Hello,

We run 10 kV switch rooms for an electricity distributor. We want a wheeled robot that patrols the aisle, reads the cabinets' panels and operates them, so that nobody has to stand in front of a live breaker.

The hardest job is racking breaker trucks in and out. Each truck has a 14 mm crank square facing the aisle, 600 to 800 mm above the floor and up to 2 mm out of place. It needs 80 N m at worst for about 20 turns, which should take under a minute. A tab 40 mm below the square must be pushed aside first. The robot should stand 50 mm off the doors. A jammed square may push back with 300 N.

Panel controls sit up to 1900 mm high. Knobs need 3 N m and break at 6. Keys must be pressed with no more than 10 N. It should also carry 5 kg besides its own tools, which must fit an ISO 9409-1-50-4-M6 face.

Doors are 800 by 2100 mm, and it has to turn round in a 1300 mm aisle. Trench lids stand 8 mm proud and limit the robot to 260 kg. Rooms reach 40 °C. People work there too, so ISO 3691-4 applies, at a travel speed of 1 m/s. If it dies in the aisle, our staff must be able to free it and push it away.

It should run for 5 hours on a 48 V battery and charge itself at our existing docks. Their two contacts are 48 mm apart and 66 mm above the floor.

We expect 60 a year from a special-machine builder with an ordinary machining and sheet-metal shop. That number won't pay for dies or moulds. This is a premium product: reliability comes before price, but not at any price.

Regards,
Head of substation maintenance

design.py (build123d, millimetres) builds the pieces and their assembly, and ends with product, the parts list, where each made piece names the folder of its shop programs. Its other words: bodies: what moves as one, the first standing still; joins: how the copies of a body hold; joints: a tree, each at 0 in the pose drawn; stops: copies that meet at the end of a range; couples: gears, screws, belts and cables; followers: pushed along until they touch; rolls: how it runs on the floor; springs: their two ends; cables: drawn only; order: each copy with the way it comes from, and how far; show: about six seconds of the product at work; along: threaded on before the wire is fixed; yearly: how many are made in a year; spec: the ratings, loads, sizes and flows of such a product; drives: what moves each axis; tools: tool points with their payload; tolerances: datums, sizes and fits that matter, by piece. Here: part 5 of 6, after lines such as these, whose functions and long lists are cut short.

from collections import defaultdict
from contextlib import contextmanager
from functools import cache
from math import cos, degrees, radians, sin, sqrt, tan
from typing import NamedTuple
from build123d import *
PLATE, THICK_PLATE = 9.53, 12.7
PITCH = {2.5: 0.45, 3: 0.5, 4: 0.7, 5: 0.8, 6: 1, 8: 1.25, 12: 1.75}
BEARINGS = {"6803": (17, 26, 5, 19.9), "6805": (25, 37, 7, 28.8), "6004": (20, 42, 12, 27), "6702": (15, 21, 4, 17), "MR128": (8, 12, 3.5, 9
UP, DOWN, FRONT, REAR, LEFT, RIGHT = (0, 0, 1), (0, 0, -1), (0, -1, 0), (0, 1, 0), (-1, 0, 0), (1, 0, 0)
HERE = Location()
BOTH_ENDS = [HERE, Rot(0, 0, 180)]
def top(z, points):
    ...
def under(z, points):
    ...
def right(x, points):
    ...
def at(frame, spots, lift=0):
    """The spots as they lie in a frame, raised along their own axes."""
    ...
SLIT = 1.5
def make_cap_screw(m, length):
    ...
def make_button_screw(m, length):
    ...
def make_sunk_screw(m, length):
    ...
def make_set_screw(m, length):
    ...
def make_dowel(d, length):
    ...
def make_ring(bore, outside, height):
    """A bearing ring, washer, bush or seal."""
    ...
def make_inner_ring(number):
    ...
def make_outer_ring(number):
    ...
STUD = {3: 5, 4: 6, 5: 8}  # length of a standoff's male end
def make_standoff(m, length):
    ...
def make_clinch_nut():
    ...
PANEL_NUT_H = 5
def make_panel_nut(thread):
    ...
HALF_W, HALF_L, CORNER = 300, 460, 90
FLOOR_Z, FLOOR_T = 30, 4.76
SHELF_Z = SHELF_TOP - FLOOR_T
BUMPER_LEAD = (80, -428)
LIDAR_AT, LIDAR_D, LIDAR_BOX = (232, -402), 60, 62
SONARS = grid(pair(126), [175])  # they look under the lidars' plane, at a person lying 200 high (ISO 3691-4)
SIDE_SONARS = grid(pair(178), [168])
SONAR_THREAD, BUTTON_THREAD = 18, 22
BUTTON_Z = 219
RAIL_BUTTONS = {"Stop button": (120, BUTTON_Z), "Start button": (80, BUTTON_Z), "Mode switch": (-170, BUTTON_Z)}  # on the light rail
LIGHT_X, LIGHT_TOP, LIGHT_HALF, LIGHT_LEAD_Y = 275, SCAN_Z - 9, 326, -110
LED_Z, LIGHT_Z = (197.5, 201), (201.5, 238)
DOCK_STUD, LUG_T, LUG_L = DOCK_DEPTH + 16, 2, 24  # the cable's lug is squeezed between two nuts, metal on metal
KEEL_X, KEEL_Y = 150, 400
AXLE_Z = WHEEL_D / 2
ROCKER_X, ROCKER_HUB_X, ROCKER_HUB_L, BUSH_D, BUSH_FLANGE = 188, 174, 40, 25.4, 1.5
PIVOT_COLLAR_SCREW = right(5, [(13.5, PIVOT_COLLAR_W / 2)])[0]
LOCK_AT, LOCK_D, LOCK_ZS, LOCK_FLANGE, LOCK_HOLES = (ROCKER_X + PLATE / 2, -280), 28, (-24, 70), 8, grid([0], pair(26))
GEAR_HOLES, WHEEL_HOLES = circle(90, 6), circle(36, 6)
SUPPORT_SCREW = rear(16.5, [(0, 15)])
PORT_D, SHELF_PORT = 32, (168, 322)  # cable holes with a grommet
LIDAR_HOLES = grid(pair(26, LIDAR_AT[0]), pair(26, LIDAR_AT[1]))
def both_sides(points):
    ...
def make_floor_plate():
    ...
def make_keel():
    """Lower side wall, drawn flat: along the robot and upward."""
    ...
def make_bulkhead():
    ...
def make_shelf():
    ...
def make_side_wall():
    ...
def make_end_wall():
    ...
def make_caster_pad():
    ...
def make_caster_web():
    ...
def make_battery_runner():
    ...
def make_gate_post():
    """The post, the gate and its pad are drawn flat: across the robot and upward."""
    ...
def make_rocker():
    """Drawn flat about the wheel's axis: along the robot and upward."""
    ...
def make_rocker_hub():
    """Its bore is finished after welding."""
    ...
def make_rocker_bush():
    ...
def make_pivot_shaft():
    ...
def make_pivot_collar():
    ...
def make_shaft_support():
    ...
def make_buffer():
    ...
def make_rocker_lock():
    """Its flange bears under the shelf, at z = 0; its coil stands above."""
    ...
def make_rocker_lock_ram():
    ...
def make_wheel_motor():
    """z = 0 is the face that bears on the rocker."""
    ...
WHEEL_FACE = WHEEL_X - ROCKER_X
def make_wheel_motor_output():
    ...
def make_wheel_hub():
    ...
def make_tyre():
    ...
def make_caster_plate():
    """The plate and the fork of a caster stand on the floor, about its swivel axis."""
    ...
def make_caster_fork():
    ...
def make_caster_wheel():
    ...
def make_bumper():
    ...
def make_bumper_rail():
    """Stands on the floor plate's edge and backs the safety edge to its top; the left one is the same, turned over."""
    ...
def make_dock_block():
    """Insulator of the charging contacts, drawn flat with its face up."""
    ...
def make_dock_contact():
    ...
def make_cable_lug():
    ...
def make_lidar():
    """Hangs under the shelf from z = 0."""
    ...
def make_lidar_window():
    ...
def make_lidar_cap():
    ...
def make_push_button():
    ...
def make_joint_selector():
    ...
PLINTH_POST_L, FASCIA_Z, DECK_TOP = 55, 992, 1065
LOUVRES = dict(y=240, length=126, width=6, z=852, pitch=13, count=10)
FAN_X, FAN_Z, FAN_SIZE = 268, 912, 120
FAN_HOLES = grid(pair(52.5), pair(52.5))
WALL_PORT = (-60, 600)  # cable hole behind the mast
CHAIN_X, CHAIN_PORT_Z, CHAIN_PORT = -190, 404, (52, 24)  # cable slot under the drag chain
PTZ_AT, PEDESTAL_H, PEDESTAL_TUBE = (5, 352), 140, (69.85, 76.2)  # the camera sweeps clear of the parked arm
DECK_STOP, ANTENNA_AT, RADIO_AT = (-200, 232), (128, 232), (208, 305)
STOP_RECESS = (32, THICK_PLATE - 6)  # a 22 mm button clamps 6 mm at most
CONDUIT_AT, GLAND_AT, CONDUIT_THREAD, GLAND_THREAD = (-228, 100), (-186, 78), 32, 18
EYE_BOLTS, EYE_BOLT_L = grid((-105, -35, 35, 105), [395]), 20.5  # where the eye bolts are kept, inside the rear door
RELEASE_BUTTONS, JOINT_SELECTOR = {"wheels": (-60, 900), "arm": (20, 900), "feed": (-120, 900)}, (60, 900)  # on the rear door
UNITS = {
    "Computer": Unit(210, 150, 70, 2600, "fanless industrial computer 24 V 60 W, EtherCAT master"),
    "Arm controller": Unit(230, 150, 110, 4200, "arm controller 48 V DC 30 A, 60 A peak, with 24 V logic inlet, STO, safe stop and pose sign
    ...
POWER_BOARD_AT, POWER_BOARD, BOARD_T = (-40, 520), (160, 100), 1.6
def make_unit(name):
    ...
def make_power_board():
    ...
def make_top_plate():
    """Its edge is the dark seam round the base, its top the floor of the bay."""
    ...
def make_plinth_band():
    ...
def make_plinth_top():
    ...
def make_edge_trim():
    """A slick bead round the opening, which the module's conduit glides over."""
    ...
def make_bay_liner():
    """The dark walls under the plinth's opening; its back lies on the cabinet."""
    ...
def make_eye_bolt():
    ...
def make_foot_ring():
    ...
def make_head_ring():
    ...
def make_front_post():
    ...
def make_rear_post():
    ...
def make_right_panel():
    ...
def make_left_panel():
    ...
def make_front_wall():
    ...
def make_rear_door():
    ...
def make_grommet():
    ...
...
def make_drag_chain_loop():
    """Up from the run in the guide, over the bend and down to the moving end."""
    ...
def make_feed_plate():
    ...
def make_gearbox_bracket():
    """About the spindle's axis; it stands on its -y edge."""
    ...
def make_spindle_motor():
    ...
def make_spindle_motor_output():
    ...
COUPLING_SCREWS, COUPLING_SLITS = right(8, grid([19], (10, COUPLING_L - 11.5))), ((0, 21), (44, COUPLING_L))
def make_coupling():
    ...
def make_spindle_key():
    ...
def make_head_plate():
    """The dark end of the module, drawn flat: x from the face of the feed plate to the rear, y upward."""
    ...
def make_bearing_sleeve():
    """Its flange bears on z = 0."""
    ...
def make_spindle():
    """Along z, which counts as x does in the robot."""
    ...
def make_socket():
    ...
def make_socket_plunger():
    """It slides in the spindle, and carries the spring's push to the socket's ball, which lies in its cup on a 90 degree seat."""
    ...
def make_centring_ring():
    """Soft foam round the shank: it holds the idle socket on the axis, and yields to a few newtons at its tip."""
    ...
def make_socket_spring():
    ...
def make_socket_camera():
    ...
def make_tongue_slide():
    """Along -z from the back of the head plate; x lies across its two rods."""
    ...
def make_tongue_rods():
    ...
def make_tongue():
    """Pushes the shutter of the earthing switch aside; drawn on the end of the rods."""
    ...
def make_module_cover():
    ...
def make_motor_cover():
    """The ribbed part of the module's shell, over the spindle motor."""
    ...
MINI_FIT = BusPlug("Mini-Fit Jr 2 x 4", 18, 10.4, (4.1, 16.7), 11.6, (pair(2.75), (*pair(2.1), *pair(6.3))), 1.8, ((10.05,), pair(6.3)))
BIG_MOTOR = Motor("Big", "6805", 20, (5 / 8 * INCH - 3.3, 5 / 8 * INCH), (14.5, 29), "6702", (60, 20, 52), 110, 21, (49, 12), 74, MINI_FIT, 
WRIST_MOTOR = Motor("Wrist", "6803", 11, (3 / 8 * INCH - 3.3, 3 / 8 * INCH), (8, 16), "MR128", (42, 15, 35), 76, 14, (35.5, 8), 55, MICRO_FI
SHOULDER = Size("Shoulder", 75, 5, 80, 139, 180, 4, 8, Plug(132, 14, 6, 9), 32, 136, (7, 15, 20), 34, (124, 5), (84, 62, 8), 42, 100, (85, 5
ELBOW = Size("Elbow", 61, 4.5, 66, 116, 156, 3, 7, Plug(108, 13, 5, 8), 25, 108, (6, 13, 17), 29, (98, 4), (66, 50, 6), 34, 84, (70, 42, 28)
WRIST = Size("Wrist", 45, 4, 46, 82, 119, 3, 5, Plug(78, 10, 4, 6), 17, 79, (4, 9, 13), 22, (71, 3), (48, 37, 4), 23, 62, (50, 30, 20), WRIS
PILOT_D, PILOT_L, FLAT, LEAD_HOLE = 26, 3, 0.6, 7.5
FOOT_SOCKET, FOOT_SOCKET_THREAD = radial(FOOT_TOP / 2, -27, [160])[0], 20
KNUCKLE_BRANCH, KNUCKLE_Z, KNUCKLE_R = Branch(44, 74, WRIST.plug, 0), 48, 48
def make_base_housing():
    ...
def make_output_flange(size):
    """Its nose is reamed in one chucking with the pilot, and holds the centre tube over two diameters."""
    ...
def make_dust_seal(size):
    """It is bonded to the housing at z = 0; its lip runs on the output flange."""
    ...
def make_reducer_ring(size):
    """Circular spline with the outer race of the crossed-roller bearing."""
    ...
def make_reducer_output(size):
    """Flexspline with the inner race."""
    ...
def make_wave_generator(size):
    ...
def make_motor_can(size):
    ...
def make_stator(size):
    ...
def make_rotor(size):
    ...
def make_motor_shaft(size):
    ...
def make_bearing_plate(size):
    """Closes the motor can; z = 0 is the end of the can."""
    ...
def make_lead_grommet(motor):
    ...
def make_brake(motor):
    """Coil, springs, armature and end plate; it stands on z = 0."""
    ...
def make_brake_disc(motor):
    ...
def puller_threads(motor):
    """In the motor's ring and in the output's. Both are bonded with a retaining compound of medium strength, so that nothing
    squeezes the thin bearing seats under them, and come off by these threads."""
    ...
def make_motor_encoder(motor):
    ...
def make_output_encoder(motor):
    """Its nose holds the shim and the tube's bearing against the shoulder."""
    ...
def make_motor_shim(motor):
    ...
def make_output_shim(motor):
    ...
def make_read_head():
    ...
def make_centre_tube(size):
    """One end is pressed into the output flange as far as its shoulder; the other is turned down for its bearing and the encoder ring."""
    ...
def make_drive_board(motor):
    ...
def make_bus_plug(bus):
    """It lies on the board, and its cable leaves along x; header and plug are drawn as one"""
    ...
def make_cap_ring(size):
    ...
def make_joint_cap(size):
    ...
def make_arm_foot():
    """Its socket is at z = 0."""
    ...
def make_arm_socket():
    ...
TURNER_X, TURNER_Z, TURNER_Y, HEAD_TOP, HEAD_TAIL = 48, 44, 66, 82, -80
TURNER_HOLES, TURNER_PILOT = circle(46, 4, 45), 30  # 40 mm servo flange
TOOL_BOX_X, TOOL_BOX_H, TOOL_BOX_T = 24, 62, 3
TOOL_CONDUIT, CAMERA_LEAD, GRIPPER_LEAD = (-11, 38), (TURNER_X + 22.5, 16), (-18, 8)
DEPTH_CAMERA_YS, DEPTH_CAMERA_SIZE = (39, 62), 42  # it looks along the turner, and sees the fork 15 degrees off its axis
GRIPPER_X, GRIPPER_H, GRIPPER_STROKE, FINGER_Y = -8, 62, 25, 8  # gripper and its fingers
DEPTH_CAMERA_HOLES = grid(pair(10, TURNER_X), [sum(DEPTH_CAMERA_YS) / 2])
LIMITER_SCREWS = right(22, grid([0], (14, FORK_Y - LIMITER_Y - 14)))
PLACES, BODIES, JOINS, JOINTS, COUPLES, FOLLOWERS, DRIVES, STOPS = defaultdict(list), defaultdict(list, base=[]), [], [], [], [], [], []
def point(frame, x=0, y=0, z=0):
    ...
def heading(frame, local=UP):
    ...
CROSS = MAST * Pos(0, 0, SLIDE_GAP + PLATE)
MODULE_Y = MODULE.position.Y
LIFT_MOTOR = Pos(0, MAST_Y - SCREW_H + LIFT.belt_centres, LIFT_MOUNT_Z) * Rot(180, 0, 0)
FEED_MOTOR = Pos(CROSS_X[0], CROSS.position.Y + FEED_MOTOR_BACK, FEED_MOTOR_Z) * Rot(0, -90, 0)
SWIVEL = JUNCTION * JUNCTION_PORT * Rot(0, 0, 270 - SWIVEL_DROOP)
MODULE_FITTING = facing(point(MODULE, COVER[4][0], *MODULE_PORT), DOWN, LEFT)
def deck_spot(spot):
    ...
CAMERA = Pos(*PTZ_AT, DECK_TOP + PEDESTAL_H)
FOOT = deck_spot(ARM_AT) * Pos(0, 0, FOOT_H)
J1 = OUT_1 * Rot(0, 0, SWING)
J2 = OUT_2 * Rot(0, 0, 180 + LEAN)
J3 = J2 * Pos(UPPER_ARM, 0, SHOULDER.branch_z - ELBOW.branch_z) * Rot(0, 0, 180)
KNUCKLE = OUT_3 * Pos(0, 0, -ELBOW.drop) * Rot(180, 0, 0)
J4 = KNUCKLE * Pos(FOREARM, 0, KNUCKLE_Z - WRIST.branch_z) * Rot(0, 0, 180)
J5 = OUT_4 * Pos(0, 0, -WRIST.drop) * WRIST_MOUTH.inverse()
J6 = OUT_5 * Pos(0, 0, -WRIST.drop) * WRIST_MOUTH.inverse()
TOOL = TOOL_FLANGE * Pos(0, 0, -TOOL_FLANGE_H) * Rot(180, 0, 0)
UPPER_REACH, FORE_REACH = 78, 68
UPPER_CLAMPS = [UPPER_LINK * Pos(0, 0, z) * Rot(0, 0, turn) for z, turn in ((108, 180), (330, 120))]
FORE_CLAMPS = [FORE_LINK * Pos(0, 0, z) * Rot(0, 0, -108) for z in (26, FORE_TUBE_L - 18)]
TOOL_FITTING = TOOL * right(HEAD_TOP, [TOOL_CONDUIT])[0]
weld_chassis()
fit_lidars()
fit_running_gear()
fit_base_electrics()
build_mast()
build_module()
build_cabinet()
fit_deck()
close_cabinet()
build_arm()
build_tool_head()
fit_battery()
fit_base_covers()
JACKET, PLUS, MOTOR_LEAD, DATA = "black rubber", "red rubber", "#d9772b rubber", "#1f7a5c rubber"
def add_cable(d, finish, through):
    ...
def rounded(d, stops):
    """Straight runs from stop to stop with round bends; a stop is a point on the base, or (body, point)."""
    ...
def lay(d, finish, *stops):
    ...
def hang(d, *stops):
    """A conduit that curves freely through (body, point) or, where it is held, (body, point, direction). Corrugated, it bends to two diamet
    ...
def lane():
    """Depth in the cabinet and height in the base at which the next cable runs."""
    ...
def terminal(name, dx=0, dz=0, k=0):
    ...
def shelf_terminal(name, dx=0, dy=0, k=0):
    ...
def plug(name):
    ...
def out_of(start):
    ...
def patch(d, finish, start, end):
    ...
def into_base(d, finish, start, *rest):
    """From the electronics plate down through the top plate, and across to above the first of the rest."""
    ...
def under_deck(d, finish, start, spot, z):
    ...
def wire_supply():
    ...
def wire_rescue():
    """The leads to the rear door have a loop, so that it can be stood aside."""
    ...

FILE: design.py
def wire_data():
    patch(5, DATA, terminal("Computer", 70, -50), terminal("Network switch", 0, 40))
    patch(5, DATA, terminal("Arm controller", -70, 0), terminal("Network switch", 0, 28))
    patch(5, DATA, terminal("Computer", -70, -50), terminal("Safety controller", -32, 30))  # EtherCAT, with FSoE from here on
    patch(5, DATA, terminal("Safety controller", -32, 16), terminal("Servo drive", 0, 45))
    for k in range(2):
        patch(5, DATA, terminal("Servo drive", 0, 30 - 14 * k, k), terminal("Servo drive", 0, 30 - 14 * k, k + 1))
    patch(5, DATA, terminal("Safety controller", 9, -38), terminal("Network switch", 0, -26))
    for k in range(3):  # STO
        patch(4, JACKET, terminal("Safety controller", -22 + 6 * k, 38), terminal("Servo drive", 0, 53, k))
    for k in range(2):
        into_base(4, JACKET, terminal("Safety controller", 6 + 6 * k, 38), shelf_terminal("Servo drive", 0, 25, k))
    patch(4, JACKET, terminal("Safety controller", 18, 38), terminal("Arm controller", -40, 0))
    into_base(5, DATA, terminal("Servo drive", 0, -10, 2), shelf_terminal("Servo drive", 0, -10, 1))
    a, b = (shelf_terminal("Servo drive", 0, 10, k) for k in range(2))
    lay(5, DATA, a, (*a[:2], 320), (*b[:2], 320), b)
    under_deck(5, DATA, terminal("Network switch", 0, 16), (RADIO_AT[0] - 4, RADIO_AT[1]), DECK_TOP)
    under_deck(4, JACKET, terminal("Converter 12 V", 0, -30), (RADIO_AT[0] + 4, RADIO_AT[1]), DECK_TOP)
    lay(3, JACKET, (*ANTENNA_AT, DECK_TOP - 22), (*ANTENNA_AT, 1015), (RADIO_AT[0], RADIO_AT[1] - 6, 1015), (RADIO_AT[0], RADIO_AT[1] - 6, DECK_TOP))
    for start, finish, dx in ((terminal("Network switch", 0, 4), DATA, -4), (plug("pan-tilt"), JACKET, 4)):
        lay(5, finish, *out_of(start), (PTZ_AT[0] + dx, PTZ_AT[1], 980), point(CAMERA, dx))
    under_deck(4, JACKET, terminal("Safety controller", 0, 38), DECK_STOP, DECK_TOP - STOP_RECESS[1] - 40)
    for k, side in enumerate((1, -1)):
        fan = (side * (FAN_X - 12), LOUVRES["y"] + 30, FAN_Z - FAN_SIZE / 2)
        lay(3, JACKET, *out_of(plug(f"fan {k + 1}")), (*fan[:2], fan[2] - 50), fan)


def wire_base():
    for k, (name, side) in enumerate((("right", -1), ("left", 1))):
        start, end = shelf_terminal("Servo drive", 0, -45, k), (side * (ROCKER_X - 155), 0, AXLE_Z + 42)
        lay(8, MOTOR_LEAD, start, (*start[:2], 318), (*end[:2], 318), (f"{name} rocker", end))
    for k, end in enumerate(BOTH_ENDS):
        def down(side, end_y, dx, dy, z, to_y):
            """Through a grommet in the shelf, and along the outside of the keel."""
            x, y = side * (SHELF_PORT[0] + dx), end_y * (SHELF_PORT[1] + dy)
            return [point(end, x, y, z), point(end, x, to_y, z)]

        lidar_y = -KEEL_Y - 14
        lidar = point(end, LIDAR_AT[0] - LIDAR_BOX / 2, lidar_y, 146)
        into_base(4, JACKET, plug(f"lidar {k + 1}"), *down(1, -1, -6, -5, 146, lidar_y), lidar)
        into_base(4, JACKET, terminal("Safety controller", 18 - 36 * k, 22), *down(1, -1, -1, -6, 152, lidar_y), (*lidar[:2], 152))
        into_base(4, DATA, terminal("Network switch", 7 - 14 * k, -6), *down(1, -1, 4, -5, 158, lidar_y), (*lidar[:2], 158))
        into_base(5, JACKET, terminal("Safety controller", 32, 22 - 14 * k), shelf_terminal("Sonar controller", 0, 30, k))
        for n, (x, z) in enumerate(SONARS):
            start, way, over = shelf_terminal("Sonar controller", 0, -16 - 14 * n, k), down(x / abs(x), -1, -9, 0, z, lidar_y), 296 + 6 * k
            lay(3, JACKET, start, (*start[:2], over), (way[0][0] * 0.8, way[0][1] * 0.85, over), (*way[0][:2], over), *way, point(end, x, lidar_y, z), point(end, x, 24 - HALF_L, z))
        for n, (y, z) in enumerate(SIDE_SONARS):
            into_base(3, JACKET, plug(f"sonar {2 * k + n + 1}"), *down(1, y / abs(y), -5, 6, z, y), point(end, HALF_W - 24, y, z))
        for n, (y, z) in enumerate(RAIL_BUTTONS.values()):
            into_base(4, JACKET, terminal("Safety controller", 18 - 36 * k, 6 - 14 * n), point(end, 210, y, z), point(end, LIGHT_X - 40, y, z))
        led = sum(LED_Z) / 2
        into_base(3, JACKET, plug(f"light {k + 1}"), *(point(end, x, LIGHT_LEAD_Y, z) for x, z in ((210, BUTTON_Z), (244, BUTTON_Z), (262, led), (LIGHT_X, led))))
    x, y = BUMPER_LEAD
    into_base(3, JACKET, terminal("Safety controller", 0, 6), (x, -300, 110), (x, y, 110), (x, y, FLOOR_Z - 2.5), (x, 8 - HALF_L, FLOOR_Z - 2.5))


def wire_slides():
    port_x, port_z = WALL_PORT
    motor = point(LIFT_MOTOR, z=-116)
    lay(8, MOTOR_LEAD, *out_of(terminal("Servo drive", 0, -28, 2)), (port_x, lane()[0], port_z - 4), (port_x, -40, port_z - 4), (*motor[:2], port_z - 4), motor)
    for dx, (x, z), (_, lead) in zip((-5, 5), LIFT_SENSORS, LIFT_SENSOR_LEADS):
        lay(3, JACKET, *out_of(terminal("Servo drive", dx, 2, 2)), (port_x + dx, lane()[0], port_z + 6), (port_x + dx, -25, port_z + 6), (x, -60, lead), (x, MAST_Y - 7, lead), (x, MAST_Y - 7, z + 14))
    behind, junction_top = CROSS.position.Y + PLATE + 28, JUNCTION_AT[1] + UNITS["Junction box"].width / 2
    rising, falling = CHAIN_Y - CHAIN_T / 2, CHAIN_Y - CHAIN_T / 2 - 2 * CHAIN_R
    in_chain = [(7, DATA, terminal("Servo drive", 0, -28, 0)), (7, JACKET, terminal("Servo drive", 0, -28, 1)), (5, JACKET, plug("tongue")),  # feed, spindle, tongue
                (4, JACKET, terminal("Servo drive", 0, 2, 0)), (4, DATA, terminal("Computer", 0, -50)), (5, DATA, terminal("Network switch", 0, -16))]  # limit switches, tongue's bus, socket camera
    edge = CHAIN_X - sum(d + 1 for d, _, _ in in_chain) / 2
    for d, finish, start in in_chain:
        x, edge = edge + (d + 1) / 2, edge + d + 1
        head = rounded(d, [*out_of(start), (x, lane()[0], CHAIN_PORT_Z), (x, rising, CHAIN_PORT_Z), (x, rising, CHAIN_LOOP_Z + LIFT.travel[0] - 10)])
        bend = [("lift", Vector(x, rising, CHAIN_LOOP_Z), Vector(UP)), ("lift", Vector(x, rising - CHAIN_R, CHAIN_LOOP_Z + CHAIN_R), Vector(FRONT))]
        tail = rounded(d, [("lift", stop) for stop in ((x, falling, CHAIN_LOOP_Z), (x, falling, junction_top + 34), (x, behind + 10, junction_top))])
        add_cable(d, finish, head + bend + tail)
    feed_motor = point(FEED_MOTOR, -30, 0, -70)
    lay(7, MOTOR_LEAD, ("lift", (*feed_motor[:2], junction_top)), ("lift", feed_motor))
    for k, ((x, z), (lead, _)) in enumerate(zip(FEED_SENSORS, FEED_SENSOR_LEADS)):
        face, end = CROSS.position.Y, JUNCTION_AT[0] + UNITS["Junction box"].length / 2
        back = [(lead, face + 20, z), (lead, face + 20, 888), (-122, face + 20, 888)] if x > 0 else [(lead, face + 20, z), (-122, face + 20, z)]
        stops = [(x - 14 if x > 0 else x + 14, face - 7, z), (lead, face - 7, z), *back, (-122, face + 20, JUNCTION_AT[1] + 6 * k), (end, face + 20, JUNCTION_AT[1] + 6 * k)]
        lay(3, JACKET, *(("lift", stop) for stop in stops))
    x, (z, height) = COVER[4][0], MODULE_PORT
    y = MODULE_Y - height
    # The loop swings like a bail on the swivel, which stays 70 over the plinth. Over the last 80 of the lift's stroke it rests on the plinth
    # with 1 to 4 N and the swivel turns up with it; at any lift and feed it bends to 60 at the least, where it may bend to 40. It is drawn as it hangs
    start, end = SWIVEL * elbow_mouth(*SWIVEL_ELBOW), MODULE_FITTING * elbow_mouth(*MODULE_ELBOW)
    conduit = hang(MODULE_CONDUIT_D, ("swivel", point(start, z=-FITTING_TAIL), heading(start)), ("swivel", point(start, z=10), heading(start)), ("lift", (-224, -104, 632)), ("lift", (-268, -142, 588)),
                   ("lift", (-298, -205, 587)), ("feed", (-292, -260, 630)), ("feed", point(end, z=10), heading(end, DOWN)), ("feed", point(end, z=-FITTING_TAIL), heading(end, DOWN)))
    in_swivel = [("lift", Vector(point(SWIVEL, z=height)), Vector(REAR)) for height in (-10, SWIVEL_ELBOW[0])]

    def pull_in(d, finish, dy, dz, *stops):
        """From the junction box through the conduit, keeping to its side of it, and on under the covers."""
        tail = rounded(d, [("feed", stop) for stop in ((x - MODULE_ELBOW[0], y + dy, z + dz), *stops)])
        inside, aside, before = [], Vector(0, dy, dz), Vector(RIGHT)
        for body, p, way in (in_swivel + conduit)[::-1]:
            aside, before = aside - (before + way) * aside.dot(way) / (1 + before.dot(way)), way
            inside.insert(0, (body, p + aside, way))
        add_cable(d, finish, inside + tail)

    pull_in(8, MOTOR_LEAD, 0, 4, (GEARBOX_X - 172, y, z + 4))
    pull_in(4, JACKET, 0, -5, (x + 19, y, z - 5), (-136, y, TONGUE_Z), (HEAD_X - 86, y, TONGUE_Z))
    pull_in(4, DATA, -7, 0, (x + 22, y - 7, z), (x + 22, y - 7, 824), (20, y - 2, 824), (50, y - 2, EYE_Z), (HEAD_FACE - 52, y - 2, EYE_Z))


def bus_mouth(size, frame, name):
    return frame * size.motor.bus_plugs[name] * Pos(0, 0, size.board_z + BOARD_T + size.motor.bus.height / 2)


def through_joint(size, frame, case, driven):
    """From the mouth of the centre tube up along its far side, and by one quarter bend into the plug."""
    mouth = bus_mouth(size, frame, "through")
    return [(driven, point(frame, z=-size.drop - 2)), (case, point(mouth, size.motor.bus_reach + size.motor.cable / 4)), (case, point(mouth))]


def through_branch(size, frame, case):
    """From the plug by one quarter bend through the board's notch, down beside the motor, and into the branch."""
    mouth = bus_mouth(size, HERE, "branch")
    x, y, z = point(mouth, size.motor.bus_reach + 7 * (size is SHOULDER))
    return [(case, point(frame, *stop)) for stop in (point(mouth), (x, y, z), (x, y, size.branch_z))]


def wire_arm():
    gland, outside, inside = deck_spot(GLAND_AT), FOOT * FOOT_SOCKET * Pos(0, 0, 12), FOOT * FOOT_SOCKET * Pos(0, 0, -14)
    under_deck(10, JACKET, terminal("Arm controller", 70, 0), GLAND_AT, DECK_TOP)
    hang(10, ("base", point(gland), UP), ("base", point(gland, z=4), UP), ("base", point(gland, 44, -20, 50)), ("base", point(outside, z=40), heading(outside, DOWN)), ("base", point(outside), heading(outside, DOWN)))
    joints = [(SHOULDER, J1, "shoulder", "base"), (SHOULDER, J2, "upper arm", "shoulder"), (ELBOW, J3, "upper arm", "forearm"),
              (WRIST, J4, "forearm", "wrist 1"), (WRIST, J5, "wrist 1", "wrist 2"), (WRIST, J6, "wrist 2", "tool")]
    tubes, branches = [through_joint(*row) for row in joints], [through_branch(*row[:3]) for row in joints]
    lay(BIG_MOTOR.cable, JACKET, point(inside), point(FOOT, z=FOOT_SOCKET.position.Z), *tubes[0])
    lay(BIG_MOTOR.cable, JACKET, *branches[0], *tubes[1])
    lay(BIG_MOTOR.cable, JACKET, *branches[1], *branches[2][::-1])
    lay(WRIST_MOTOR.cable, JACKET, *tubes[2][::-1], ("forearm", point(KNUCKLE, z=KNUCKLE_Z)), *branches[3][::-1])
    for k in (3, 4):
        lay(WRIST_MOTOR.cable, JACKET, *tubes[k][::-1], *branches[k + 1][::-1])
    for size, frame, case, _ in joints:
        for d, finish, spot, z in ((size.motor.lead, MOTOR_LEAD, size.lead_at, size.stator_z + size.stator[2]), (2, JACKET, size.motor.plugs["brake"], size.plate_top + size.motor.brake[1])):
            lay(d, finish, (case, point(frame, *spot, z)), (case, point(frame, *spot, size.board_z)))


def wire_tool():
    start = deck_spot(CONDUIT_AT)
    eyes = [(body, point(clamp, reach), heading(clamp)) for body, clamps, reach in (("upper arm", UPPER_CLAMPS, UPPER_REACH), ("forearm", FORE_CLAMPS, FORE_REACH)) for clamp in clamps]
    conduit = hang(CONDUIT_D, ("base", point(start), UP), ("base", point(start, z=30), UP), ("base", (-135, 110, 1178)), ("base", (20, 160, 1098)), ("base", (125, 160, 1100)), ("shoulder", (165, 130, 1200)),
         ("shoulder", (109, 81, 1260)), ("shoulder", (-98, 53, 1235)), ("shoulder", (-156, 58, 1282)), *eyes[:2], ("upper arm", (-118, 412, 1572)), ("upper arm", (-52, 468, 1650)), ("forearm", (32, 410, 1712)), *eyes[2:],
         ("forearm", (30, -170, 1535)), ("wrist 1", (-95, -225, 1476)), ("wrist 2", (-210, -186, 1539)), ("wrist 2", (-254, -140, 1643)), ("tool", (-241, -88, 1755)), ("tool", (-134, -67, 1799)),
         ("tool", point(TOOL_FITTING, z=34), heading(TOOL_FITTING, DOWN)), ("tool", point(TOOL_FITTING), heading(TOOL_FITTING, DOWN)))

    def pull_in(d, finish, source, *stops):
        """From the electronics plate through the conduit, and on inside the tool box."""
        tail = rounded(d, [("tool", point(TOOL, *stop)) for stop in stops])
        aside = tail[0][1] - conduit[-1][1]
        x, y, z = conduit[0][1] + aside
        head = rounded(d, [*out_of(source), (x, lane()[0], 1005), (x, y, 1005), (x, y, z)])
        add_cable(d, finish, [*head, *((body, p + aside, way) for body, p, way in conduit[1:-1]), *tail])

    (y, z), lid, beside_motor = TOOL_CONDUIT, PLATE + TOOL_BOX_H, TURNER_X + 22.5
    hole, (x, lead_y) = (GRIPPER_LEAD[0], PLATE + GRIPPER_LEAD[1]), CAMERA_LEAD
    for k, (finish, source) in enumerate(((JACKET, plug("tool")), (DATA, terminal("Computer", 50, 30)))):  # 24 V, and RS-485
        pull_in(4 - k, finish, source, (HEAD_TOP, y, z + 4 * k), (TURNER_X + 20, y, z + 4 * k))
        pull_in(2.5, finish, source, (HEAD_TOP, y - 5.5 - 3 * k, z - 3), (beside_motor, y - 5.5 - 3 * k, z - 3), (beside_motor, hole[0] + 1.5 - 3 * k, hole[1]), (GRIPPER_X + 18, hole[0] + 1.5 - 3 * k, hole[1]))
    eye = lid + DEPTH_CAMERA_SIZE / 2
    pull_in(2.5, DATA, terminal("Computer", 70, 30), (HEAD_TOP, y + 7, z), (x, y + 7, z), (x, lead_y, z), (x, lead_y, eye), (TURNER_X + 12, DEPTH_CAMERA_YS[0], eye))


def wire_locks():
    for k, spot in enumerate(both_sides([LOCK_AT])):
        into_base(4, JACKET, terminal("Safety controller", 32, -6 - 14 * k), (*spot, SHELF_Z + LOCK_ZS[1]))


def wire_feed_release():
    """From the rescue supply to the button on the rear door, and from there to the brake output of the feed's drive; both leads have slack for the door."""
    x, z = RELEASE_BUTTONS["feed"]
    supply, brake = terminal("Rescue supply", 0, 16), terminal("Servo drive", 0, 16)
    lay(3, PLUS, supply, (supply[0], 330, supply[2]), (x - 6, 350, 560), (x - 6, 390, z), (x - 6, HALF_L - 40, z))
    lay(3, JACKET, brake, (brake[0], 318, brake[2]), (40, 318, 575), (x, 318, 716), (x, 390, z), (x, HALF_L - 40, z))


wire_supply()
wire_rescue()
wire_data()
wire_base()
wire_slides()
wire_arm()
wire_tool()
wire_locks()
wire_feed_release()

# ======================================================================================================
# The product
# ======================================================================================================
WHITE, BLACK, GREY, SILVER = "#f0f1f3 paint", "#17181b paint", "#6f7585 paint", "#c9ccd4 paint"
DARK, BRIGHT, LINK = "#262b36 paint", "aluminium", "#9ea3b0 paint"
STEEL, SHEET, BAR, CAST = "mild steel S235", "aluminium 5052-H32", "aluminium 6061-T6", "aluminium A356"
PIECES = {}


def made(material, finish, *names, **more):
    PIECES.update({name: {"folder": name.lower().replace(" ", "_"), "material": material, "finish": finish, **more} for name in names})


def bought(what, grams, finish, *names, **more):
    """Names and grams of the parts of one unit."""
    for name, mass in zip(names, grams if isinstance(grams, tuple) else [grams] * len(names)):
        PIECES[name] = {"bought": what, "grams": mass, "finish": finish, **more}


def threads(spots, d, depth, male=False, pitch=None):
    return [{"male": male, "d": d, "pitch": pitch or PITCH[d], "from": point(spot), "to": point(spot, z=-depth)} for spot in spots]


def barrel(d, length):
    return threads([HERE], d, length, True, 1.5)


made(STEEL, BLACK, "Floor plate", "Keel", "Bulkhead", "Shelf", "Side wall", "End wall", "Caster pad", "Caster web", "Battery runner", "Bumper rail", "Gate post", "Battery gate", "Rocker", "Rocker hub")
made(BAR, BLACK, "Foot ring", "Head ring", "Front post", "Rear post")
made("hardened shaft steel", "steel", "Pivot shaft")
made(SHEET, WHITE, "Skirt", "Ledge", "Light rail", "Front panel", "Rear panel", "Waist", "Soffit", "Shell band", "Plinth band", "Plinth top", "Right panel", "Left panel", "Front wall", "Rear door", "Fascia", "Fascia flange")
made(SHEET, BRIGHT, "Chain guide", "Fan bracket", "Electronics plate")
made(SHEET, BLACK, "Bay liner")
made(BAR, WHITE, "Pedestal", "Pedestal flange", "Pedestal head")
made(BAR, "#1e2129 paint", "Top plate", "Deck", "Saddle", "Lift motor mount", "Feed motor mount", "Feed plate", "Head plate", "Bearing sleeve", "Tool plate", "Turner sleeve", "Turner hub", "Knob fork")
made(BAR, DARK, "Mast plate", "Cross plate")
made(BAR, BRIGHT, "Wheel hub", "Mast cheek", "Left mast cheek", "Nut block", "Gearbox bracket", "Turner bracket", "Tool flange", "Upper arm tube end", "Forearm tube end")
made(BAR, SILVER, "Arm foot")
made(BAR, LINK, "Upper arm tube", "Forearm tube")
# The castings are heat-treated to T6 before they are machined
made(CAST, GREY, "Base housing", "Shoulder housing", "Elbow housing", "Wrist housing")
made(CAST, LINK, "Knuckle")
made("alloy steel 42CrMo4", "steel", "Spindle", "Socket")
made("spring steel", "steel", "Socket spring", "Finger spring")
made("stainless steel 304", "stainless steel", "Tongue")
made("phenolic laminate", "black plastic", "Dock block")
made("acetal (POM)", "white plastic", "Socket plunger")
made("PA12", "white plastic", "Key finger")
made("foam", "black rubber", "Centring ring")
made("rubber EPDM", "black rubber", "Seam trim", "Lidar shield", "Gate pad")
made("acrylic", "#4dff66 plastic", "Diffuser")
made("acrylic", "#14201f plastic", "Corner pane")
made("PA12", WHITE, "Module cover")
made("PA12", "#585d6e paint", "Motor cover")
made("PA12", DARK, "Tool box", "Belt guard", "Lift belt guard")
made("FR4", "green", "Power board", "Big drive board", "Wrist drive board")

for size, motor_watts, grams in ((SHOULDER, 600, (1150, 900, 260, 620, 190)), (ELBOW, 400, (620, 480, 140, 330, 110)), (WRIST, 150, (230, 130, 50, 120, 40))):
    kind = size.name
    made(BAR, BRIGHT, f"{kind} motor can", f"{kind} bearing plate", f"{kind} output flange")
    made("steel C45", "steel", f"{kind} motor shaft")
    made("stainless steel 304", "stainless steel", f"{kind} centre tube")
    made("PA12", GREY, f"{kind} cap")
    made("PA12", "#e6e8ee paint", f"{kind} cap ring")
    bought(f"strain wave reducer size {size.reducer}, 100:1, hollow, with crossed-roller bearing and seal", grams[:3], "steel", f"{kind} reducer ring", f"{kind} reducer output", f"{kind} wave generator")
    PIECES[f"{kind} reducer output"]["threads"] = threads(under(-size.gap, size.output_holes), size.output[2], size.flange_z[1] + size.gap - 2.1)
    bought(f"frameless servo motor {size.stator[0]} x {size.stator[2]}, stator and magnet rotor, 48 V {motor_watts} W", grams[3:], "copper", f"{kind} stator", f"{kind} rotor")
    PIECES[f"{kind} rotor"]["finish"] = "steel"
    bought(f"axial lip seal {size.flange_d + 2} x {size.gap}", 8, "black rubber", f"{kind} dust seal", material="rubber NBR")
for motor, torque, grams in ((BIG_MOTOR, 3, (240, 40)), (WRIST_MOTOR, 0.6, (90, 15))):
    bought(f"spring-applied brake {motor.brake[0]}, {torque} N m, 48 V 7 W", grams, "blackened steel", f"{motor.name} brake", f"{motor.name} brake disc")
    own, other = puller_threads(motor)
    bore, _, _, nose = BEARINGS[motor.tube_bearing]
    bought(f"magnetic encoder ring on a hub for bonding, for a {motor.tail_d} mm shaft with a flat", 20, "blackened steel", f"{motor.name} motor encoder", threads=threads(own, 3, 4))
    bought(f"absolute magnetic encoder ring on a hub for bonding, bore {bore}", 12, "blackened steel", f"{motor.name} output encoder", threads=threads(other, 3, 4))
    for which, inside, outside, mass in (("motor", motor.tail_d, motor.tail_d + 4, 0.5), ("output", bore, nose, 0.1)):
        bought(f"shim washer {inside} x {outside}, from a set of 0.1 to 1 thick", mass, "steel", f"{motor.name} {which} shim", material="spring steel")
    bought(f"{motor.bus.name} right-angle header with its latching plug", 9 if motor is BIG_MOTOR else 3, "white plastic", f"{motor.name} bus plug")
    bought(f"plain cable grommet {motor.lead} x {LEAD_HOLE}", 0.3, "black rubber", f"{motor.name} lead grommet", material="rubber EPDM")
bought("two-track magnetic read head 3.3 V, SPI", 1, "black plastic", "Read head")
bought("thin-section ball bearing 6702 ZZ, 15 x 21 x 4", (2, 1.5), "steel", "Bearing 6702 outer ring", "Bearing 6702 inner ring")
bought("miniature ball bearing MR128 ZZ, 8 x 12 x 3.5", (0.6, 0.4), "steel", "Bearing MR128 outer ring", "Bearing MR128 inner ring")

bought("geared servo motor 48 V 400 W, planetary 20:1, with 10 W brake and encoder", (3300, 350), "black paint", "Wheel motor", "Wheel motor output")
PIECES["Wheel motor output"]["threads"] = threads(top(WHEEL_FACE, WHEEL_HOLES), 6, 14)
bought("polyurethane tyre 180 x 50", 470, "dark grey rubber", "Tyre", material="rubber")
bought("swivel caster 75 mm, 120 kg, polyurethane wheel", (210, 260, 170), "zinc steel", "Caster plate", "Caster fork", "Caster wheel")
PIECES["Caster wheel"]["finish"] = "dark grey rubber"
bought("flanged shaft support 3/4 in, with set screw", 60, "aluminium", "Shaft support", threads=threads(SUPPORT_SCREW, 5, 7))
bought("flanged bronze bush 3/4 x 1 in", 36, "bronze", "Rocker bush", material="phosphor bronze")
bought("slit clamp collar 3/4 in", 95, "blackened steel", "Pivot collar", threads=threads([PIVOT_COLLAR_SCREW * Pos(0, 0, -5 - SLIT / 2)], 5, 12))
bought("rubber buffer 20 x 42 with M6 stud", 22, "black rubber", "Rocker buffer", threads=threads(top(8, [(0, 0)]), 6, 8, True))
bought("sealed locking strut 3 kN, stroke 16, sprung outward, freed by a coil 24 V 8 W, locks in 30 ms", (330, 45), "blackened steel", "Rocker lock", "Rocker lock ram")
PIECES["Rocker lock"]["threads"] = threads(top(0, LOCK_HOLES), 5, LOCK_FLANGE)
bought("LiFePO4 battery 48 V 40 Ah with protection, BMS, thermistor, plug-in terminals and a switched, fused charge port", 21000, "#27457a paint", "Battery")
bought("rubber safety edge, formed, two channels", 900, "#23272f rubber", "Bumper", material="rubber EPDM")
bought("2D safety lidar 270 degrees, 24 V 5 W, with switched field sets, safe outputs and Ethernet", (330, 80, 10), "black plastic", "Lidar", "Lidar window", "Lidar cap")
PIECES["Lidar"]["threads"] = threads(top(0, [(x - LIDAR_AT[0], y - LIDAR_AT[1]) for x, y in LIDAR_HOLES]), 3, 8)
PIECES["Lidar window"]["finish"] = "#8e0c14 plastic"
bought("sprung charging contact 30 A with M8 stud", 20, "nickel", "Dock contact", material="copper", threads=threads([HERE], 8, DOCK_STUD, True))
bought("crimp ring lug M8, 6 mm2", 5, "nickel", "Cable lug", material="copper")
bought("safety ultrasonic transducer M18, flush, beam 34 x 10 degrees, for a sonar controller", 25, "#c3c4c8 plastic", "Sonar", threads=barrel(SONAR_THREAD, 24))
bought("ultrasonic sensor M18, 24 V, with horn", 35, "black plastic", "Side sonar", threads=barrel(SONAR_THREAD, 24))
bought("emergency stop button 22 mm, two contacts", 60, "#b3261e plastic", "Stop button", threads=barrel(BUTTON_THREAD, 40))
bought("emergency stop button 22 mm, low head, two contacts", 60, "#b3261e plastic", "Deck stop button", threads=barrel(BUTTON_THREAD, 40))
bought("selector switch 22 mm", 45, "black plastic", "Mode switch", threads=barrel(BUTTON_THREAD, 40))
bought("push button 22 mm with a ring lamp 24 V", 35, "#d9f5dc plastic", "Start button", threads=barrel(BUTTON_THREAD, 40))
bought("push button 22 mm, recessed, on only while held", 35, "#d9a800 plastic", "Release button", threads=barrel(BUTTON_THREAD, 40))
bought("rotary switch 22 mm, six positions, low knob", 45, "black plastic", "Joint selector", threads=barrel(BUTTON_THREAD, 40))
bought("lifting eye bolt DIN 580 M12, 340 kg", 180, "zinc steel", "Eye bolt", material=STEEL, threads=threads([HERE], 12, EYE_BOLT_L, True))
bought("battery isolator switch 60 V 100 A", 260, "black plastic", "Isolator", threads=barrel(BUTTON_THREAD, 45))
bought("LED strip 24 V 5 W, green", 25, "#4dff66 plastic", "LED strip")
bought("snap-in panel meter 48 V for the state of charge", 60, "#1c2a2a plastic", "Battery gauge")
bought("fan 120 x 25, 24 V 3 W", 130, "black plastic", "Fan", threads=threads(under(0, FAN_HOLES), 4, 25))
bought("edge trim 5 x 4 for 2 mm sheet, cut to length", 10, "#f0f1f3 plastic", "Edge trim", material="PA12")
bought("cable grommet 32", 3, "black rubber", "Grommet", material="rubber EPDM")
bought("oblong cable grommet 52 x 24", 5, "black rubber", "Chain grommet", material="rubber EPDM")
bought("5G and Wi-Fi router 12 V 8 W", 520, "#565b6b paint", "Radio")
bought("rod antenna M18", 40, "light grey plastic", "Antenna", threads=barrel(GLAND_THREAD, 22))
bought("circular plug and socket M20, 48 V 30 A, 60 A peak, and CAN", 40, "nickel", "Arm socket", threads=barrel(FOOT_SOCKET_THREAD, 14))
bought("cable gland M18", 8, "black plastic", "Gland", threads=barrel(GLAND_THREAD, 20))
bought("conduit fitting M32, long thread", 22, "black plastic", "Conduit fitting", threads=barrel(CONDUIT_THREAD, 20))

bought("conduit fitting M32, swivelling", 20, "black plastic", "Tool fitting", threads=barrel(CONDUIT_THREAD, 9))
bought("conduit elbow M25, 45 degrees", 20, "black plastic", "Module fitting", threads=barrel(MODULE_THREAD, 9))
bought("conduit elbow M25, 90 degrees, swivelling", (6, 22), "black plastic", "Swivel base", "Swivel elbow")
PIECES["Swivel base"]["threads"] = barrel(MODULE_THREAD, 9)
bought("conduit clip with strap for a 102 mm link", 45, "black plastic", "Upper arm clamp")
bought("conduit clip with strap for an 83 mm link", 38, "black plastic", "Forearm clamp")
bought("pan-tilt actuator 24 V 30 W, with daylight and thermal camera on PoE", (900, 1600, 2000, 10), "#e4e5e6 paint", "Camera base", "Camera body", "Camera heads", "Camera window")
PIECES["Camera base"]["threads"] = threads(under(0, PTZ_HOLES), 5, 9)
PIECES["Camera window"]["finish"] = "black glass"
for name, unit in UNITS.items():
    bought(unit.bought, unit.grams, "dark grey paint", name)
PIECES["Junction box"]["threads"] = threads([JUNCTION_PORT], MODULE_THREAD, 10, pitch=1.5)

for title, slide, rail_finish in (("Lift", LIFT, "steel"), ("Feed", FEED, "blackened steel")):
    length = slide.screw_ends[1] - slide.screw_ends[0]
    bought(f"profile rail 15 x {slide.rail_length}", round(1.45 * slide.rail_length), rail_finish, f"{title} rail")
    bought(f"ball screw 16 x 5, {length} long, with BK12 end and flanged nut", (round(1.5 * length + 90), 170), "steel", f"{title} ball screw", f"{title} ball nut")
    PIECES[f"{title} ball screw"]["threads"] = threads(top(-BLOCK_L, [(0, 0)]), JOURNAL_D, THREAD_L, True, 1)
    bought(f"toothed belt HTD 5M, {2 * slide.belt_centres + 5 * PULLEY_TEETH} x {BELT_W}", 10, "black rubber", f"{title} belt", material="rubber CR")
bought("ball carriage for a 15 mm profile rail", 180, "steel", "Carriage")
PIECES["Carriage"]["threads"] = threads(top(CARRIAGE_H, CARRIAGE_HOLES), 4, 5)
bought("stop pin 10 x 20, steel with a polyurethane sleeve and an M4 stud", 8, "black rubber", "End stop", threads=threads([HERE], 4, 6, True))
bought("support unit BK12 with paired angular-contact bearings", (380, 30), "#4b4870 paint", "Bearing block", "Bearing block ring")
bought("bearing lock nut M12 x 1 for BK12, with its locking screw", 14, "blackened steel", "Screw lock nut", threads=threads([HERE], JOURNAL_D, LOCK_NUT[1], pitch=1))
bought("floating support unit for a 12 mm journal, its ball bearing free to slide", (340, 8), "#4b4870 paint", "Floating block", "Floating block ring")
bought("servo motor 48 V 200 W with 8 W brake and absolute encoder", (1250, 65), "dark grey paint", "Slide motor", "Slide motor shaft")
for name, bore in (("Screw pulley", DRIVE_D), ("Motor pulley", SERVO_SHAFT)):
    bought(f"toothed pulley HTD 5M, {PULLEY_TEETH} teeth, bore {bore}", 35, "aluminium", name, threads=threads(right(13, [(0, -BELT_W / 2 - 5.5)]), 4, 13 - bore / 2))
bought("inductive limit switch 24 V", 15, "black plastic", "Limit switch")
bought("drag chain 20 x 46, R 48, 690 long, with end brackets and tie combs", (130, 200), "black plastic", "Drag chain", "Drag chain loop")
PIECES["Drag chain"]["threads"], PIECES["Drag chain loop"]["threads"] = threads(CHAIN_FOOT_THREADS, 4, 5), threads(CHAIN_END_THREADS, 4, 6)
bought("geared servo motor 48 V 400 W, planetary 50:1, with absolute encoder", (2600, 92), "black paint", "Spindle motor", "Spindle motor output")
PIECES["Spindle motor"]["threads"] = threads(top(0, SERVO_HOLES), 5, 12)
bought("bellows coupling 60 N m, 90 at peak, with slit steel clamping hubs, keyed bores 16 and 20", 950, "steel", "Coupling", threads=threads(at(HERE, COUPLING_SCREWS, -8 - SLIT / 2), 8, 20))
bought("parallel key DIN 6885 A 6 x 6 x 20", 5, "steel", "Spindle key", material="steel C45")
bought("heavy coiled spring pin ISO 8748 8 x 40", 11, "blackened steel", "Socket pin", material="spring steel")
bought("camera with ring light, M32, PoE 4 W", 140, "#6b707a plastic", "Socket camera", threads=barrel(EYE_THREAD, 52))
bought("guided electric actuator 24 V 50 N, stroke 70, with driver and RS-485", (380, 150), "steel", "Tongue slide", "Tongue rods")
PIECES["Tongue slide"]["threads"] = threads(top(0, [(h - SPINDLE_H, 0) for h in TONGUE_SCREWS]), 4, 10)
PIECES["Tongue rods"]["threads"] = threads(top(TONGUE_X - HEAD_X, TONGUE_HOLES), 4, 10)
bought("geared servo motor 24 V 30 W, planetary 50:1, with driver", (480, 30), "black paint", "Turner motor", "Turner motor output")
PIECES["Turner motor"]["threads"] = threads(top(0, TURNER_HOLES), 4, 10)
bought("torque limiter 4 N m, bores 16", 260, "aluminium", "Torque limiter", threads=threads(LIMITER_SCREWS, 5, 14))
bought("short-range stereo depth camera 5 V 2 W", 60, "aluminium", "Depth camera", threads=threads(under(0, DEPTH_CAMERA_HOLES), 3, 4))
bought("electric parallel gripper actuator 24 V, 50 mm, 100 N, with hooked fingers to drawing", (420, 25), "black paint", "Gripper", "Gripper finger")

# The screws of the running gear, slides, spindle, arm and tool head go in with medium threadlocker.
STANDARDS = {"Cap": "ISO4762", "Button": "ISO7380", "Painted": "ISO7380", "Countersunk": "ISO10642", "Set": "ISO4026"}
for name in PLACES:
    words = name.split()
    if words[0] in STANDARDS and words[1] == "screw":
        PIECES[name] = {"bought": f"{STANDARDS[words[0]]} {words[2]}", **({"finish": WHITE} if words[0] == "Painted" else {})}
    elif words[0] == "Dowel":
        PIECES[name] = {"bought": f"ISO2338 {words[1]}"}
    elif words[0] == "Bearing" and name not in PIECES:
        PIECES[name] = {"bought": f"BEARING {words[1]}"}
    elif words[0] == "Standoff":
        m, length = map(int, words[1][1:].split("x"))
        bought(f"hexagon spacer M{m} x {length}, male and female", round(length * (m + 2.5) ** 2 * 0.007), "nickel", name,
               threads=threads([HERE], m, STUD[m], True) + threads(top(length, [(0, 0)]), m, min(2.5 * m, length - 1)))
    elif words[:2] == ["Panel", "nut"]:
        d = int(words[2][1:])
        bought(f"thin lock nut M{d}", d // 3, "nickel", name, threads=threads(top(PANEL_NUT_H, [(0, 0)]), d, PANEL_NUT_H, pitch=PITCH.get(d, 1.5)))
PIECES["Clinch nut M6"] = {"bought": "CLINCH M6"}
PIECES["Insert M3"] = {"bought": "INSERT M3x5"}


def placed(name, piece):
    return [place * piece for place in PLACES[name]]


if __name__ == "__main__":
    assembly = Compound(children=[
        PLACES["Floor plate"][0] * make_floor_plate(),  # Floor plate-1
        *placed("Keel", make_keel()),  # Keel
        *placed("Clinch nut M6", make_clinch_nut()),  # Clinch nut M6
        *placed("Gate post", make_gate_post()),  # Gate post
        *placed("Battery runner", make_battery_runner()),  # Battery runner
        *placed("Bumper rail", make_bumper_rail()),  # Bumper rail
        *placed("Bulkhead", make_bulkhead()),  # Bulkhead
        PLACES["Shelf"][0] * make_shelf(),  # Shelf-1
        *placed("Caster web", make_caster_web()),  # Caster web
        *placed("Caster pad", make_caster_pad()),  # Caster pad
        *placed("Side wall", make_side_wall()),  # Side wall
        *placed("End wall", make_end_wall()),  # End wall
        *placed("Lidar", make_lidar()),  # Lidar
        *placed("Lidar window", make_lidar_window()),  # Lidar window
        *placed("Lidar cap", make_lidar_cap()),  # Lidar cap
        *placed("Cap screw M3x10", make_cap_screw(3, 10)),  # Cap screw M3x10
        *placed("Rocker buffer", make_buffer()),  # Rocker buffer
        PLACES["Pivot shaft"][0] * make_pivot_shaft(),  # Pivot shaft-1
        *placed("Rocker lock", make_rocker_lock()),  # Rocker lock
        *placed("Rocker lock ram", make_rocker_lock_ram()),  # Rocker lock ram
        *placed("Shaft support", make_shaft_support()),  # Shaft support
        *placed("Set screw M5x8", make_set_screw(5, 8)),  # Set screw M5x8
        *placed("Cap screw M6x16", make_cap_screw(6, 16)),  # Cap screw M6x16
        *placed("Rocker", make_rocker()),  # Rocker
        *placed("Rocker hub", make_rocker_hub()),  # Rocker hub
        *placed("Rocker bush", make_rocker_bush()),  # Rocker bush
        *placed("Wheel motor", make_wheel_motor()),  # Wheel motor
        *placed("Wheel motor output", make_wheel_motor_output()),  # Wheel motor output
        *placed("Cap screw M5x16", make_cap_screw(5, 16)),  # Cap screw M5x16
        *placed("Pivot collar", make_pivot_collar()),  # Pivot collar
        *placed("Wheel hub", make_wheel_hub()),  # Wheel hub
        *placed("Tyre", make_tyre()),  # Tyre
        *placed("Cap screw M6x20", make_cap_screw(6, 20)),  # Cap screw M6x20
        *placed("Caster plate", make_caster_plate()),  # Caster plate
        *placed("Caster fork", make_caster_fork()),  # Caster fork
        *placed("Caster wheel", make_caster_wheel()),  # Caster wheel
        *placed("Cap screw M8x12", make_cap_screw(8, 12)),  # Cap screw M8x12
        *placed("Servo drive", make_unit("Servo drive")),  # Servo drive
        *placed("Cap screw M4x8", make_cap_screw(4, 8)),  # Cap screw M4x8
        *placed("Contactor", make_unit("Contactor")),  # Contactor
        PLACES["Main fuse"][0] * make_unit("Main fuse"),  # Main fuse-1
        *placed("Sonar controller", make_unit("Sonar controller")),  # Sonar controller
        *placed("Grommet", make_grommet()),  # Grommet
        PLACES["Dock block"][0] * make_dock_block(),  # Dock block-1
        *placed("Dock contact", make_dock_contact()),  # Dock contact
        *placed("Panel nut M8", make_panel_nut(8)),  # Panel nut M8
        *placed("Cable lug", make_cable_lug()),  # Cable lug
        *placed("Cap screw M4x16", make_cap_screw(4, 16)),  # Cap screw M4x16
        PLACES["Bumper"][0] * make_bumper(),  # Bumper-1
        PLACES["Mast plate"][0] * make_mast_plate(),  # Mast plate-1
        PLACES["Left mast cheek"][0] * make_left_mast_cheek(),  # Left mast cheek-1
        PLACES["Mast cheek"][0] * make_mast_cheek(),  # Mast cheek-1
        *placed("Slide motor", make_slide_motor()),  # Slide motor
        *placed("Slide motor shaft", make_slide_motor_shaft()),  # Slide motor shaft
        *placed("Motor pulley", make_pulley(SERVO_SHAFT, True)),  # Motor pulley
        *placed("Set screw M4x6", make_set_screw(4, 6)),  # Set screw M4x6
        PLACES["Lift motor mount"][0] * make_lift_motor_mount(),  # Lift motor mount-1
        *placed("Button screw M4x16", make_button_screw(4, 16)),  # Button screw M4x16
        *placed("Lift rail", make_rail(LIFT)),  # Lift rail
        *placed("Carriage", make_carriage()),  # Carriage
        *placed("End stop", make_end_stop()),  # End stop
        PLACES["Lift ball screw"][0] * make_ball_screw(LIFT),  # Lift ball screw-1
        PLACES["Lift ball nut"][0] * make_ball_nut(),  # Lift ball nut-1
        *placed("Nut block", make_nut_block()),  # Nut block
        *placed("Cap screw M5x20", make_cap_screw(5, 20)),  # Cap screw M5x20
        *placed("Bearing block", make_bearing_block()),  # Bearing block
        *placed("Bearing block ring", make_block_ring()),  # Bearing block ring
        *placed("Screw lock nut", make_lock_nut()),  # Screw lock nut
        *placed("Floating block", make_bearing_block()),  # Floating block
        *placed("Floating block ring", make_ring(JOURNAL_D - 0.02, 18, 8)),  # Floating block ring
        *placed("Screw pulley", make_pulley(DRIVE_D, False)),  # Screw pulley
        *placed("Set screw M4x8", make_set_screw(4, 8)),  # Set screw M4x8
        *placed("Cap screw M6x40", make_cap_screw(6, 40)),  # Cap screw M6x40
        PLACES["Lift belt"][0] * make_belt(LIFT),  # Lift belt-1
        PLACES["Lift belt guard"][0] * make_lift_belt_guard(),  # Lift belt guard-1
        *placed("Button screw M3x10", make_button_screw(3, 10)),  # Button screw M3x10
        *placed("Limit switch", make_limit_switch()),  # Limit switch
        *placed("Cap screw M4x20", make_cap_screw(4, 20)),  # Cap screw M4x20
        PLACES["Chain guide"][0] * make_chain_guide(),  # Chain guide-1
        *placed("Button screw M4x8", make_button_screw(4, 8)),  # Button screw M4x8
        PLACES["Drag chain"][0] * make_drag_chain(),  # Drag chain-1
        PLACES["Drag chain loop"][0] * make_drag_chain_loop(),  # Drag chain loop-1
        *placed("Standoff M4x60", make_standoff(4, CHAIN_POST_L)),  # Standoff M4x60
        *placed("Button screw M4x6", make_button_screw(4, 6)),  # Button screw M4x6
        PLACES["Top plate"][0] * make_top_plate(),  # Top plate-1
        *placed("Button screw M6x18", make_button_screw(6, 18)),  # Button screw M6x18
        *placed("Saddle", make_saddle()),  # Saddle
        PLACES["Cross plate"][0] * make_cross_plate(),  # Cross plate-1
        *placed("Cap screw M4x30", make_cap_screw(4, 30)),  # Cap screw M4x30
        *placed("Cap screw M5x12", make_cap_screw(5, 12)),  # Cap screw M5x12
        PLACES["Junction box"][0] * make_junction_box(),  # Junction box-1
        PLACES["Swivel base"][0] * make_swivel_base(),  # Swivel base-1
        PLACES["Swivel elbow"][0] * make_swivel_elbow(),  # Swivel elbow-1
        PLACES["Feed motor mount"][0] * make_feed_motor_mount(),  # Feed motor mount-1
        *placed("Feed rail", make_rail(FEED)),  # Feed rail
        PLACES["Feed ball screw"][0] * make_ball_screw(FEED),  # Feed ball screw-1
        PLACES["Feed ball nut"][0] * make_ball_nut(),  # Feed ball nut-1
        PLACES["Feed belt"][0] * make_belt(FEED),  # Feed belt-1
        PLACES["Belt guard"][0] * make_belt_guard(),  # Belt guard-1
        PLACES["Feed plate"][0] * make_feed_plate(),  # Feed plate-1
        PLACES["Gearbox bracket"][0] * make_gearbox_bracket(),  # Gearbox bracket-1
        *placed("Countersunk screw M6x20", make_sunk_screw(6, 20)),  # Countersunk screw M6x20
        PLACES["Spindle motor"][0] * make_spindle_motor(),  # Spindle motor-1
        PLACES["Spindle motor output"][0] * make_spindle_motor_output(),  # Spindle motor output-1
        PLACES["Coupling"][0] * make_coupling(),  # Coupling-1
        PLACES["Head plate"][0] * make_head_plate(),  # Head plate-1
        PLACES["Bearing sleeve"][0] * make_bearing_sleeve(),  # Bearing sleeve-1
        *placed("Bearing 6004 outer ring", make_outer_ring("6004")),  # Bearing 6004 outer ring
        *placed("Bearing 6004 inner ring", make_inner_ring("6004")),  # Bearing 6004 inner ring
        PLACES["Spindle"][0] * make_spindle(),  # Spindle-1
        PLACES["Spindle key"][0] * make_spindle_key(),  # Spindle key-1
        PLACES["Socket spring"][0] * make_socket_spring(),  # Socket spring-1
        PLACES["Socket plunger"][0] * make_socket_plunger(),  # Socket plunger-1
        PLACES["Socket"][0] * make_socket(),  # Socket-1
        PLACES["Socket pin"][0] * make_ring(PIN_D - 4, PIN_D, PIN_L),  # Socket pin-1
        PLACES["Centring ring"][0] * make_centring_ring(),  # Centring ring-1
        PLACES["Socket camera"][0] * make_socket_camera(),  # Socket camera-1
        *placed("Panel nut M32", make_panel_nut(32)),  # Panel nut M32
        *placed("Cap screw M8x25", make_cap_screw(8, 25)),  # Cap screw M8x25
        PLACES["Tongue slide"][0] * make_tongue_slide(),  # Tongue slide-1
        PLACES["Tongue rods"][0] * make_tongue_rods(),  # Tongue rods-1
        PLACES["Tongue"][0] * make_tongue(),  # Tongue-1
        *placed("Cap screw M4x12", make_cap_screw(4, 12)),  # Cap screw M4x12
        PLACES["Motor cover"][0] * make_motor_cover(),  # Motor cover-1
        PLACES["Module fitting"][0] * make_module_fitting(),  # Module fitting-1
        PLACES["Panel nut M25"][0] * make_panel_nut(25),  # Panel nut M25-1
        PLACES["Module cover"][0] * make_module_cover(),  # Module cover-1
        *placed("Standoff M3x75", make_standoff(3, COVER_POST_L)),  # Standoff M3x75
        *placed("Painted screw M3x12", make_button_screw(3, 12)),  # Painted screw M3x12
        PLACES["Foot ring"][0] * make_foot_ring(),  # Foot ring-1
        *placed("Front post", make_front_post()),  # Front post
        *placed("Rear post", make_rear_post()),  # Rear post
        PLACES["Head ring"][0] * make_head_ring(),  # Head ring-1
        PLACES["Front wall"][0] * make_front_wall(),  # Front wall-1
        PLACES["Chain grommet"][0] * make_chain_grommet(),  # Chain grommet-1
        PLACES["Bay liner"][0] * make_bay_liner(),  # Bay liner-1
        PLACES["Electronics plate"][0] * make_electronics_plate(),  # Electronics plate-1
        PLACES["Computer"][0] * make_unit("Computer"),  # Computer-1
        PLACES["Arm controller"][0] * make_unit("Arm controller"),  # Arm controller-1
        PLACES["Safety controller"][0] * make_unit("Safety controller"),  # Safety controller-1
        PLACES["Network switch"][0] * make_unit("Network switch"),  # Network switch-1
        *placed("Converter 24 V", make_unit("Converter 24 V")),  # Converter 24 V
        PLACES["Converter 12 V"][0] * make_unit("Converter 12 V"),  # Converter 12 V-1
        PLACES["Fuse block"][0] * make_unit("Fuse block"),  # Fuse block-1
        PLACES["Rescue supply"][0] * make_unit("Rescue supply"),  # Rescue supply-1
        *placed("Standoff M3x10", make_standoff(3, 10)),  # Standoff M3x10
        PLACES["Power board"][0] * make_power_board(),  # Power board-1
        *placed("Cap screw M3x6", make_cap_screw(3, 6)),  # Cap screw M3x6
        *placed("Cap screw M4x10", make_cap_screw(4, 10)),  # Cap screw M4x10
        *placed("Fan bracket", make_fan_bracket()),  # Fan bracket
        *placed("Fan", make_fan()),  # Fan
        *placed("Cap screw M4x6", make_cap_screw(4, 6)),  # Cap screw M4x6
        *placed("Standoff M4x55", make_standoff(4, 55)),  # Standoff M4x55
        PLACES["Plinth band"][0] * make_plinth_band(),  # Plinth band-1
        PLACES["Plinth top"][0] * make_plinth_top(),  # Plinth top-1
        PLACES["Edge trim"][0] * make_edge_trim(),  # Edge trim-1
        *placed("Painted screw M4x8", make_button_screw(4, 8)),  # Painted screw M4x8
        PLACES["Deck"][0] * make_deck(),  # Deck-1
        PLACES["Fascia flange"][0] * make_fascia_flange(),  # Fascia flange-1
        PLACES["Fascia"][0] * make_fascia(),  # Fascia-1
        PLACES["Deck stop button"][0] * make_deck_stop(),  # Deck stop button-1
        *placed("Panel nut M22", make_panel_nut(22)),  # Panel nut M22
        PLACES["Antenna"][0] * make_antenna(),  # Antenna-1
        *placed("Panel nut M18", make_panel_nut(18)),  # Panel nut M18
        PLACES["Gland"][0] * make_gland(),  # Gland-1
        PLACES["Conduit fitting"][0] * make_conduit_fitting(),  # Conduit fitting-1
        *placed("Countersunk screw M6x25", make_sunk_screw(6, 25)),  # Countersunk screw M6x25
        *placed("Set screw M12x12", make_set_screw(12, 12)),  # Set screw M12x12
        PLACES["Radio"][0] * make_radio(),  # Radio-1
        PLACES["Pedestal"][0] * make_pedestal(),  # Pedestal-1
        PLACES["Pedestal flange"][0] * make_pedestal_flange(),  # Pedestal flange-1
        PLACES["Pedestal head"][0] * make_pedestal_head(),  # Pedestal head-1
        PLACES["Camera base"][0] * make_camera_base(),  # Camera base-1
        PLACES["Camera body"][0] * make_camera_body(),  # Camera body-1
        PLACES["Camera heads"][0] * make_camera_heads(),  # Camera heads-1
        *placed("Camera window", make_camera_window()),  # Camera window
        PLACES["Right panel"][0] * make_right_panel(),  # Right panel-1
        PLACES["Isolator"][0] * make_isolator(),  # Isolator-1
        PLACES["Battery gauge"][0] * make_gauge(),  # Battery gauge-1
        PLACES["Left panel"][0] * make_left_panel(),  # Left panel-1
        PLACES["Rear door"][0] * make_rear_door(),  # Rear door-1
        *placed("Eye bolt", make_eye_bolt()),  # Eye bolt
        *placed("Release button", make_push_button()),  # Release button
        PLACES["Joint selector"][0] * make_joint_selector(),  # Joint selector-1
        *placed("Dowel 6x16", make_dowel(6, 16)),  # Dowel 6x16
        PLACES["Arm foot"][0] * make_arm_foot(),  # Arm foot-1
        PLACES["Arm socket"][0] * make_arm_socket(),  # Arm socket-1
        *placed("Cap screw M8x20", make_cap_screw(8, 20)),  # Cap screw M8x20
        *placed("Shoulder motor can", make_motor_can(SHOULDER)),  # Shoulder motor can
        *placed("Shoulder stator", make_stator(SHOULDER)),  # Shoulder stator
        *placed("Bearing 6805 outer ring", make_outer_ring("6805")),  # Bearing 6805 outer ring
        *placed("Bearing 6805 inner ring", make_inner_ring("6805")),  # Bearing 6805 inner ring
        *placed("Shoulder motor shaft", make_motor_shaft(SHOULDER)),  # Shoulder motor shaft
        *placed("Shoulder rotor", make_rotor(SHOULDER)),  # Shoulder rotor
        *placed("Bearing 6702 outer ring", make_outer_ring("6702")),  # Bearing 6702 outer ring
        *placed("Bearing 6702 inner ring", make_inner_ring("6702")),  # Bearing 6702 inner ring
        *placed("Shoulder bearing plate", make_bearing_plate(SHOULDER)),  # Shoulder bearing plate
        *placed("Big lead grommet", make_lead_grommet(BIG_MOTOR)),  # Big lead grommet
        *placed("Cap screw M3x16", make_cap_screw(3, 16)),  # Cap screw M3x16
        *placed("Big brake", make_brake(BIG_MOTOR)),  # Big brake
        *placed("Big brake disc", make_brake_disc(BIG_MOTOR)),  # Big brake disc
        *placed("Cap screw M3x25", make_cap_screw(3, 25)),  # Cap screw M3x25
        *placed("Big motor encoder", make_motor_encoder(BIG_MOTOR)),  # Big motor encoder
        *placed("Big motor shim", make_motor_shim(BIG_MOTOR)),  # Big motor shim
        *placed("Big output shim", make_output_shim(BIG_MOTOR)),  # Big output shim
        *placed("Shoulder reducer ring", make_reducer_ring(SHOULDER)),  # Shoulder reducer ring
        *placed("Shoulder reducer output", make_reducer_output(SHOULDER)),  # Shoulder reducer output
        *placed("Shoulder wave generator", make_wave_generator(SHOULDER)),  # Shoulder wave generator
        PLACES["Base housing"][0] * make_base_housing(),  # Base housing-1
        *placed("Cap screw M5x25", make_cap_screw(5, 25)),  # Cap screw M5x25
        *placed("Shoulder dust seal", make_dust_seal(SHOULDER)),  # Shoulder dust seal
        *placed("Dowel 4x10", make_dowel(4, 10)),  # Dowel 4x10
        *placed("Shoulder output flange", make_output_flange(SHOULDER)),  # Shoulder output flange
        *placed("Shoulder centre tube", make_centre_tube(SHOULDER)),  # Shoulder centre tube
        *placed("Big output encoder", make_output_encoder(BIG_MOTOR)),  # Big output encoder
        *placed("Standoff M3x35", make_standoff(3, 35)),  # Standoff M3x35
        *placed("Big drive board", make_drive_board(BIG_MOTOR)),  # Big drive board
        *placed("Read head", make_read_head()),  # Read head
        *placed("Big bus plug", make_bus_plug(MINI_FIT)),  # Big bus plug
        *placed("Standoff M3x34", make_standoff(3, 34)),  # Standoff M3x34
        *placed("Shoulder cap", make_joint_cap(SHOULDER)),  # Shoulder cap
        *placed("Shoulder cap ring", make_cap_ring(SHOULDER)),  # Shoulder cap ring
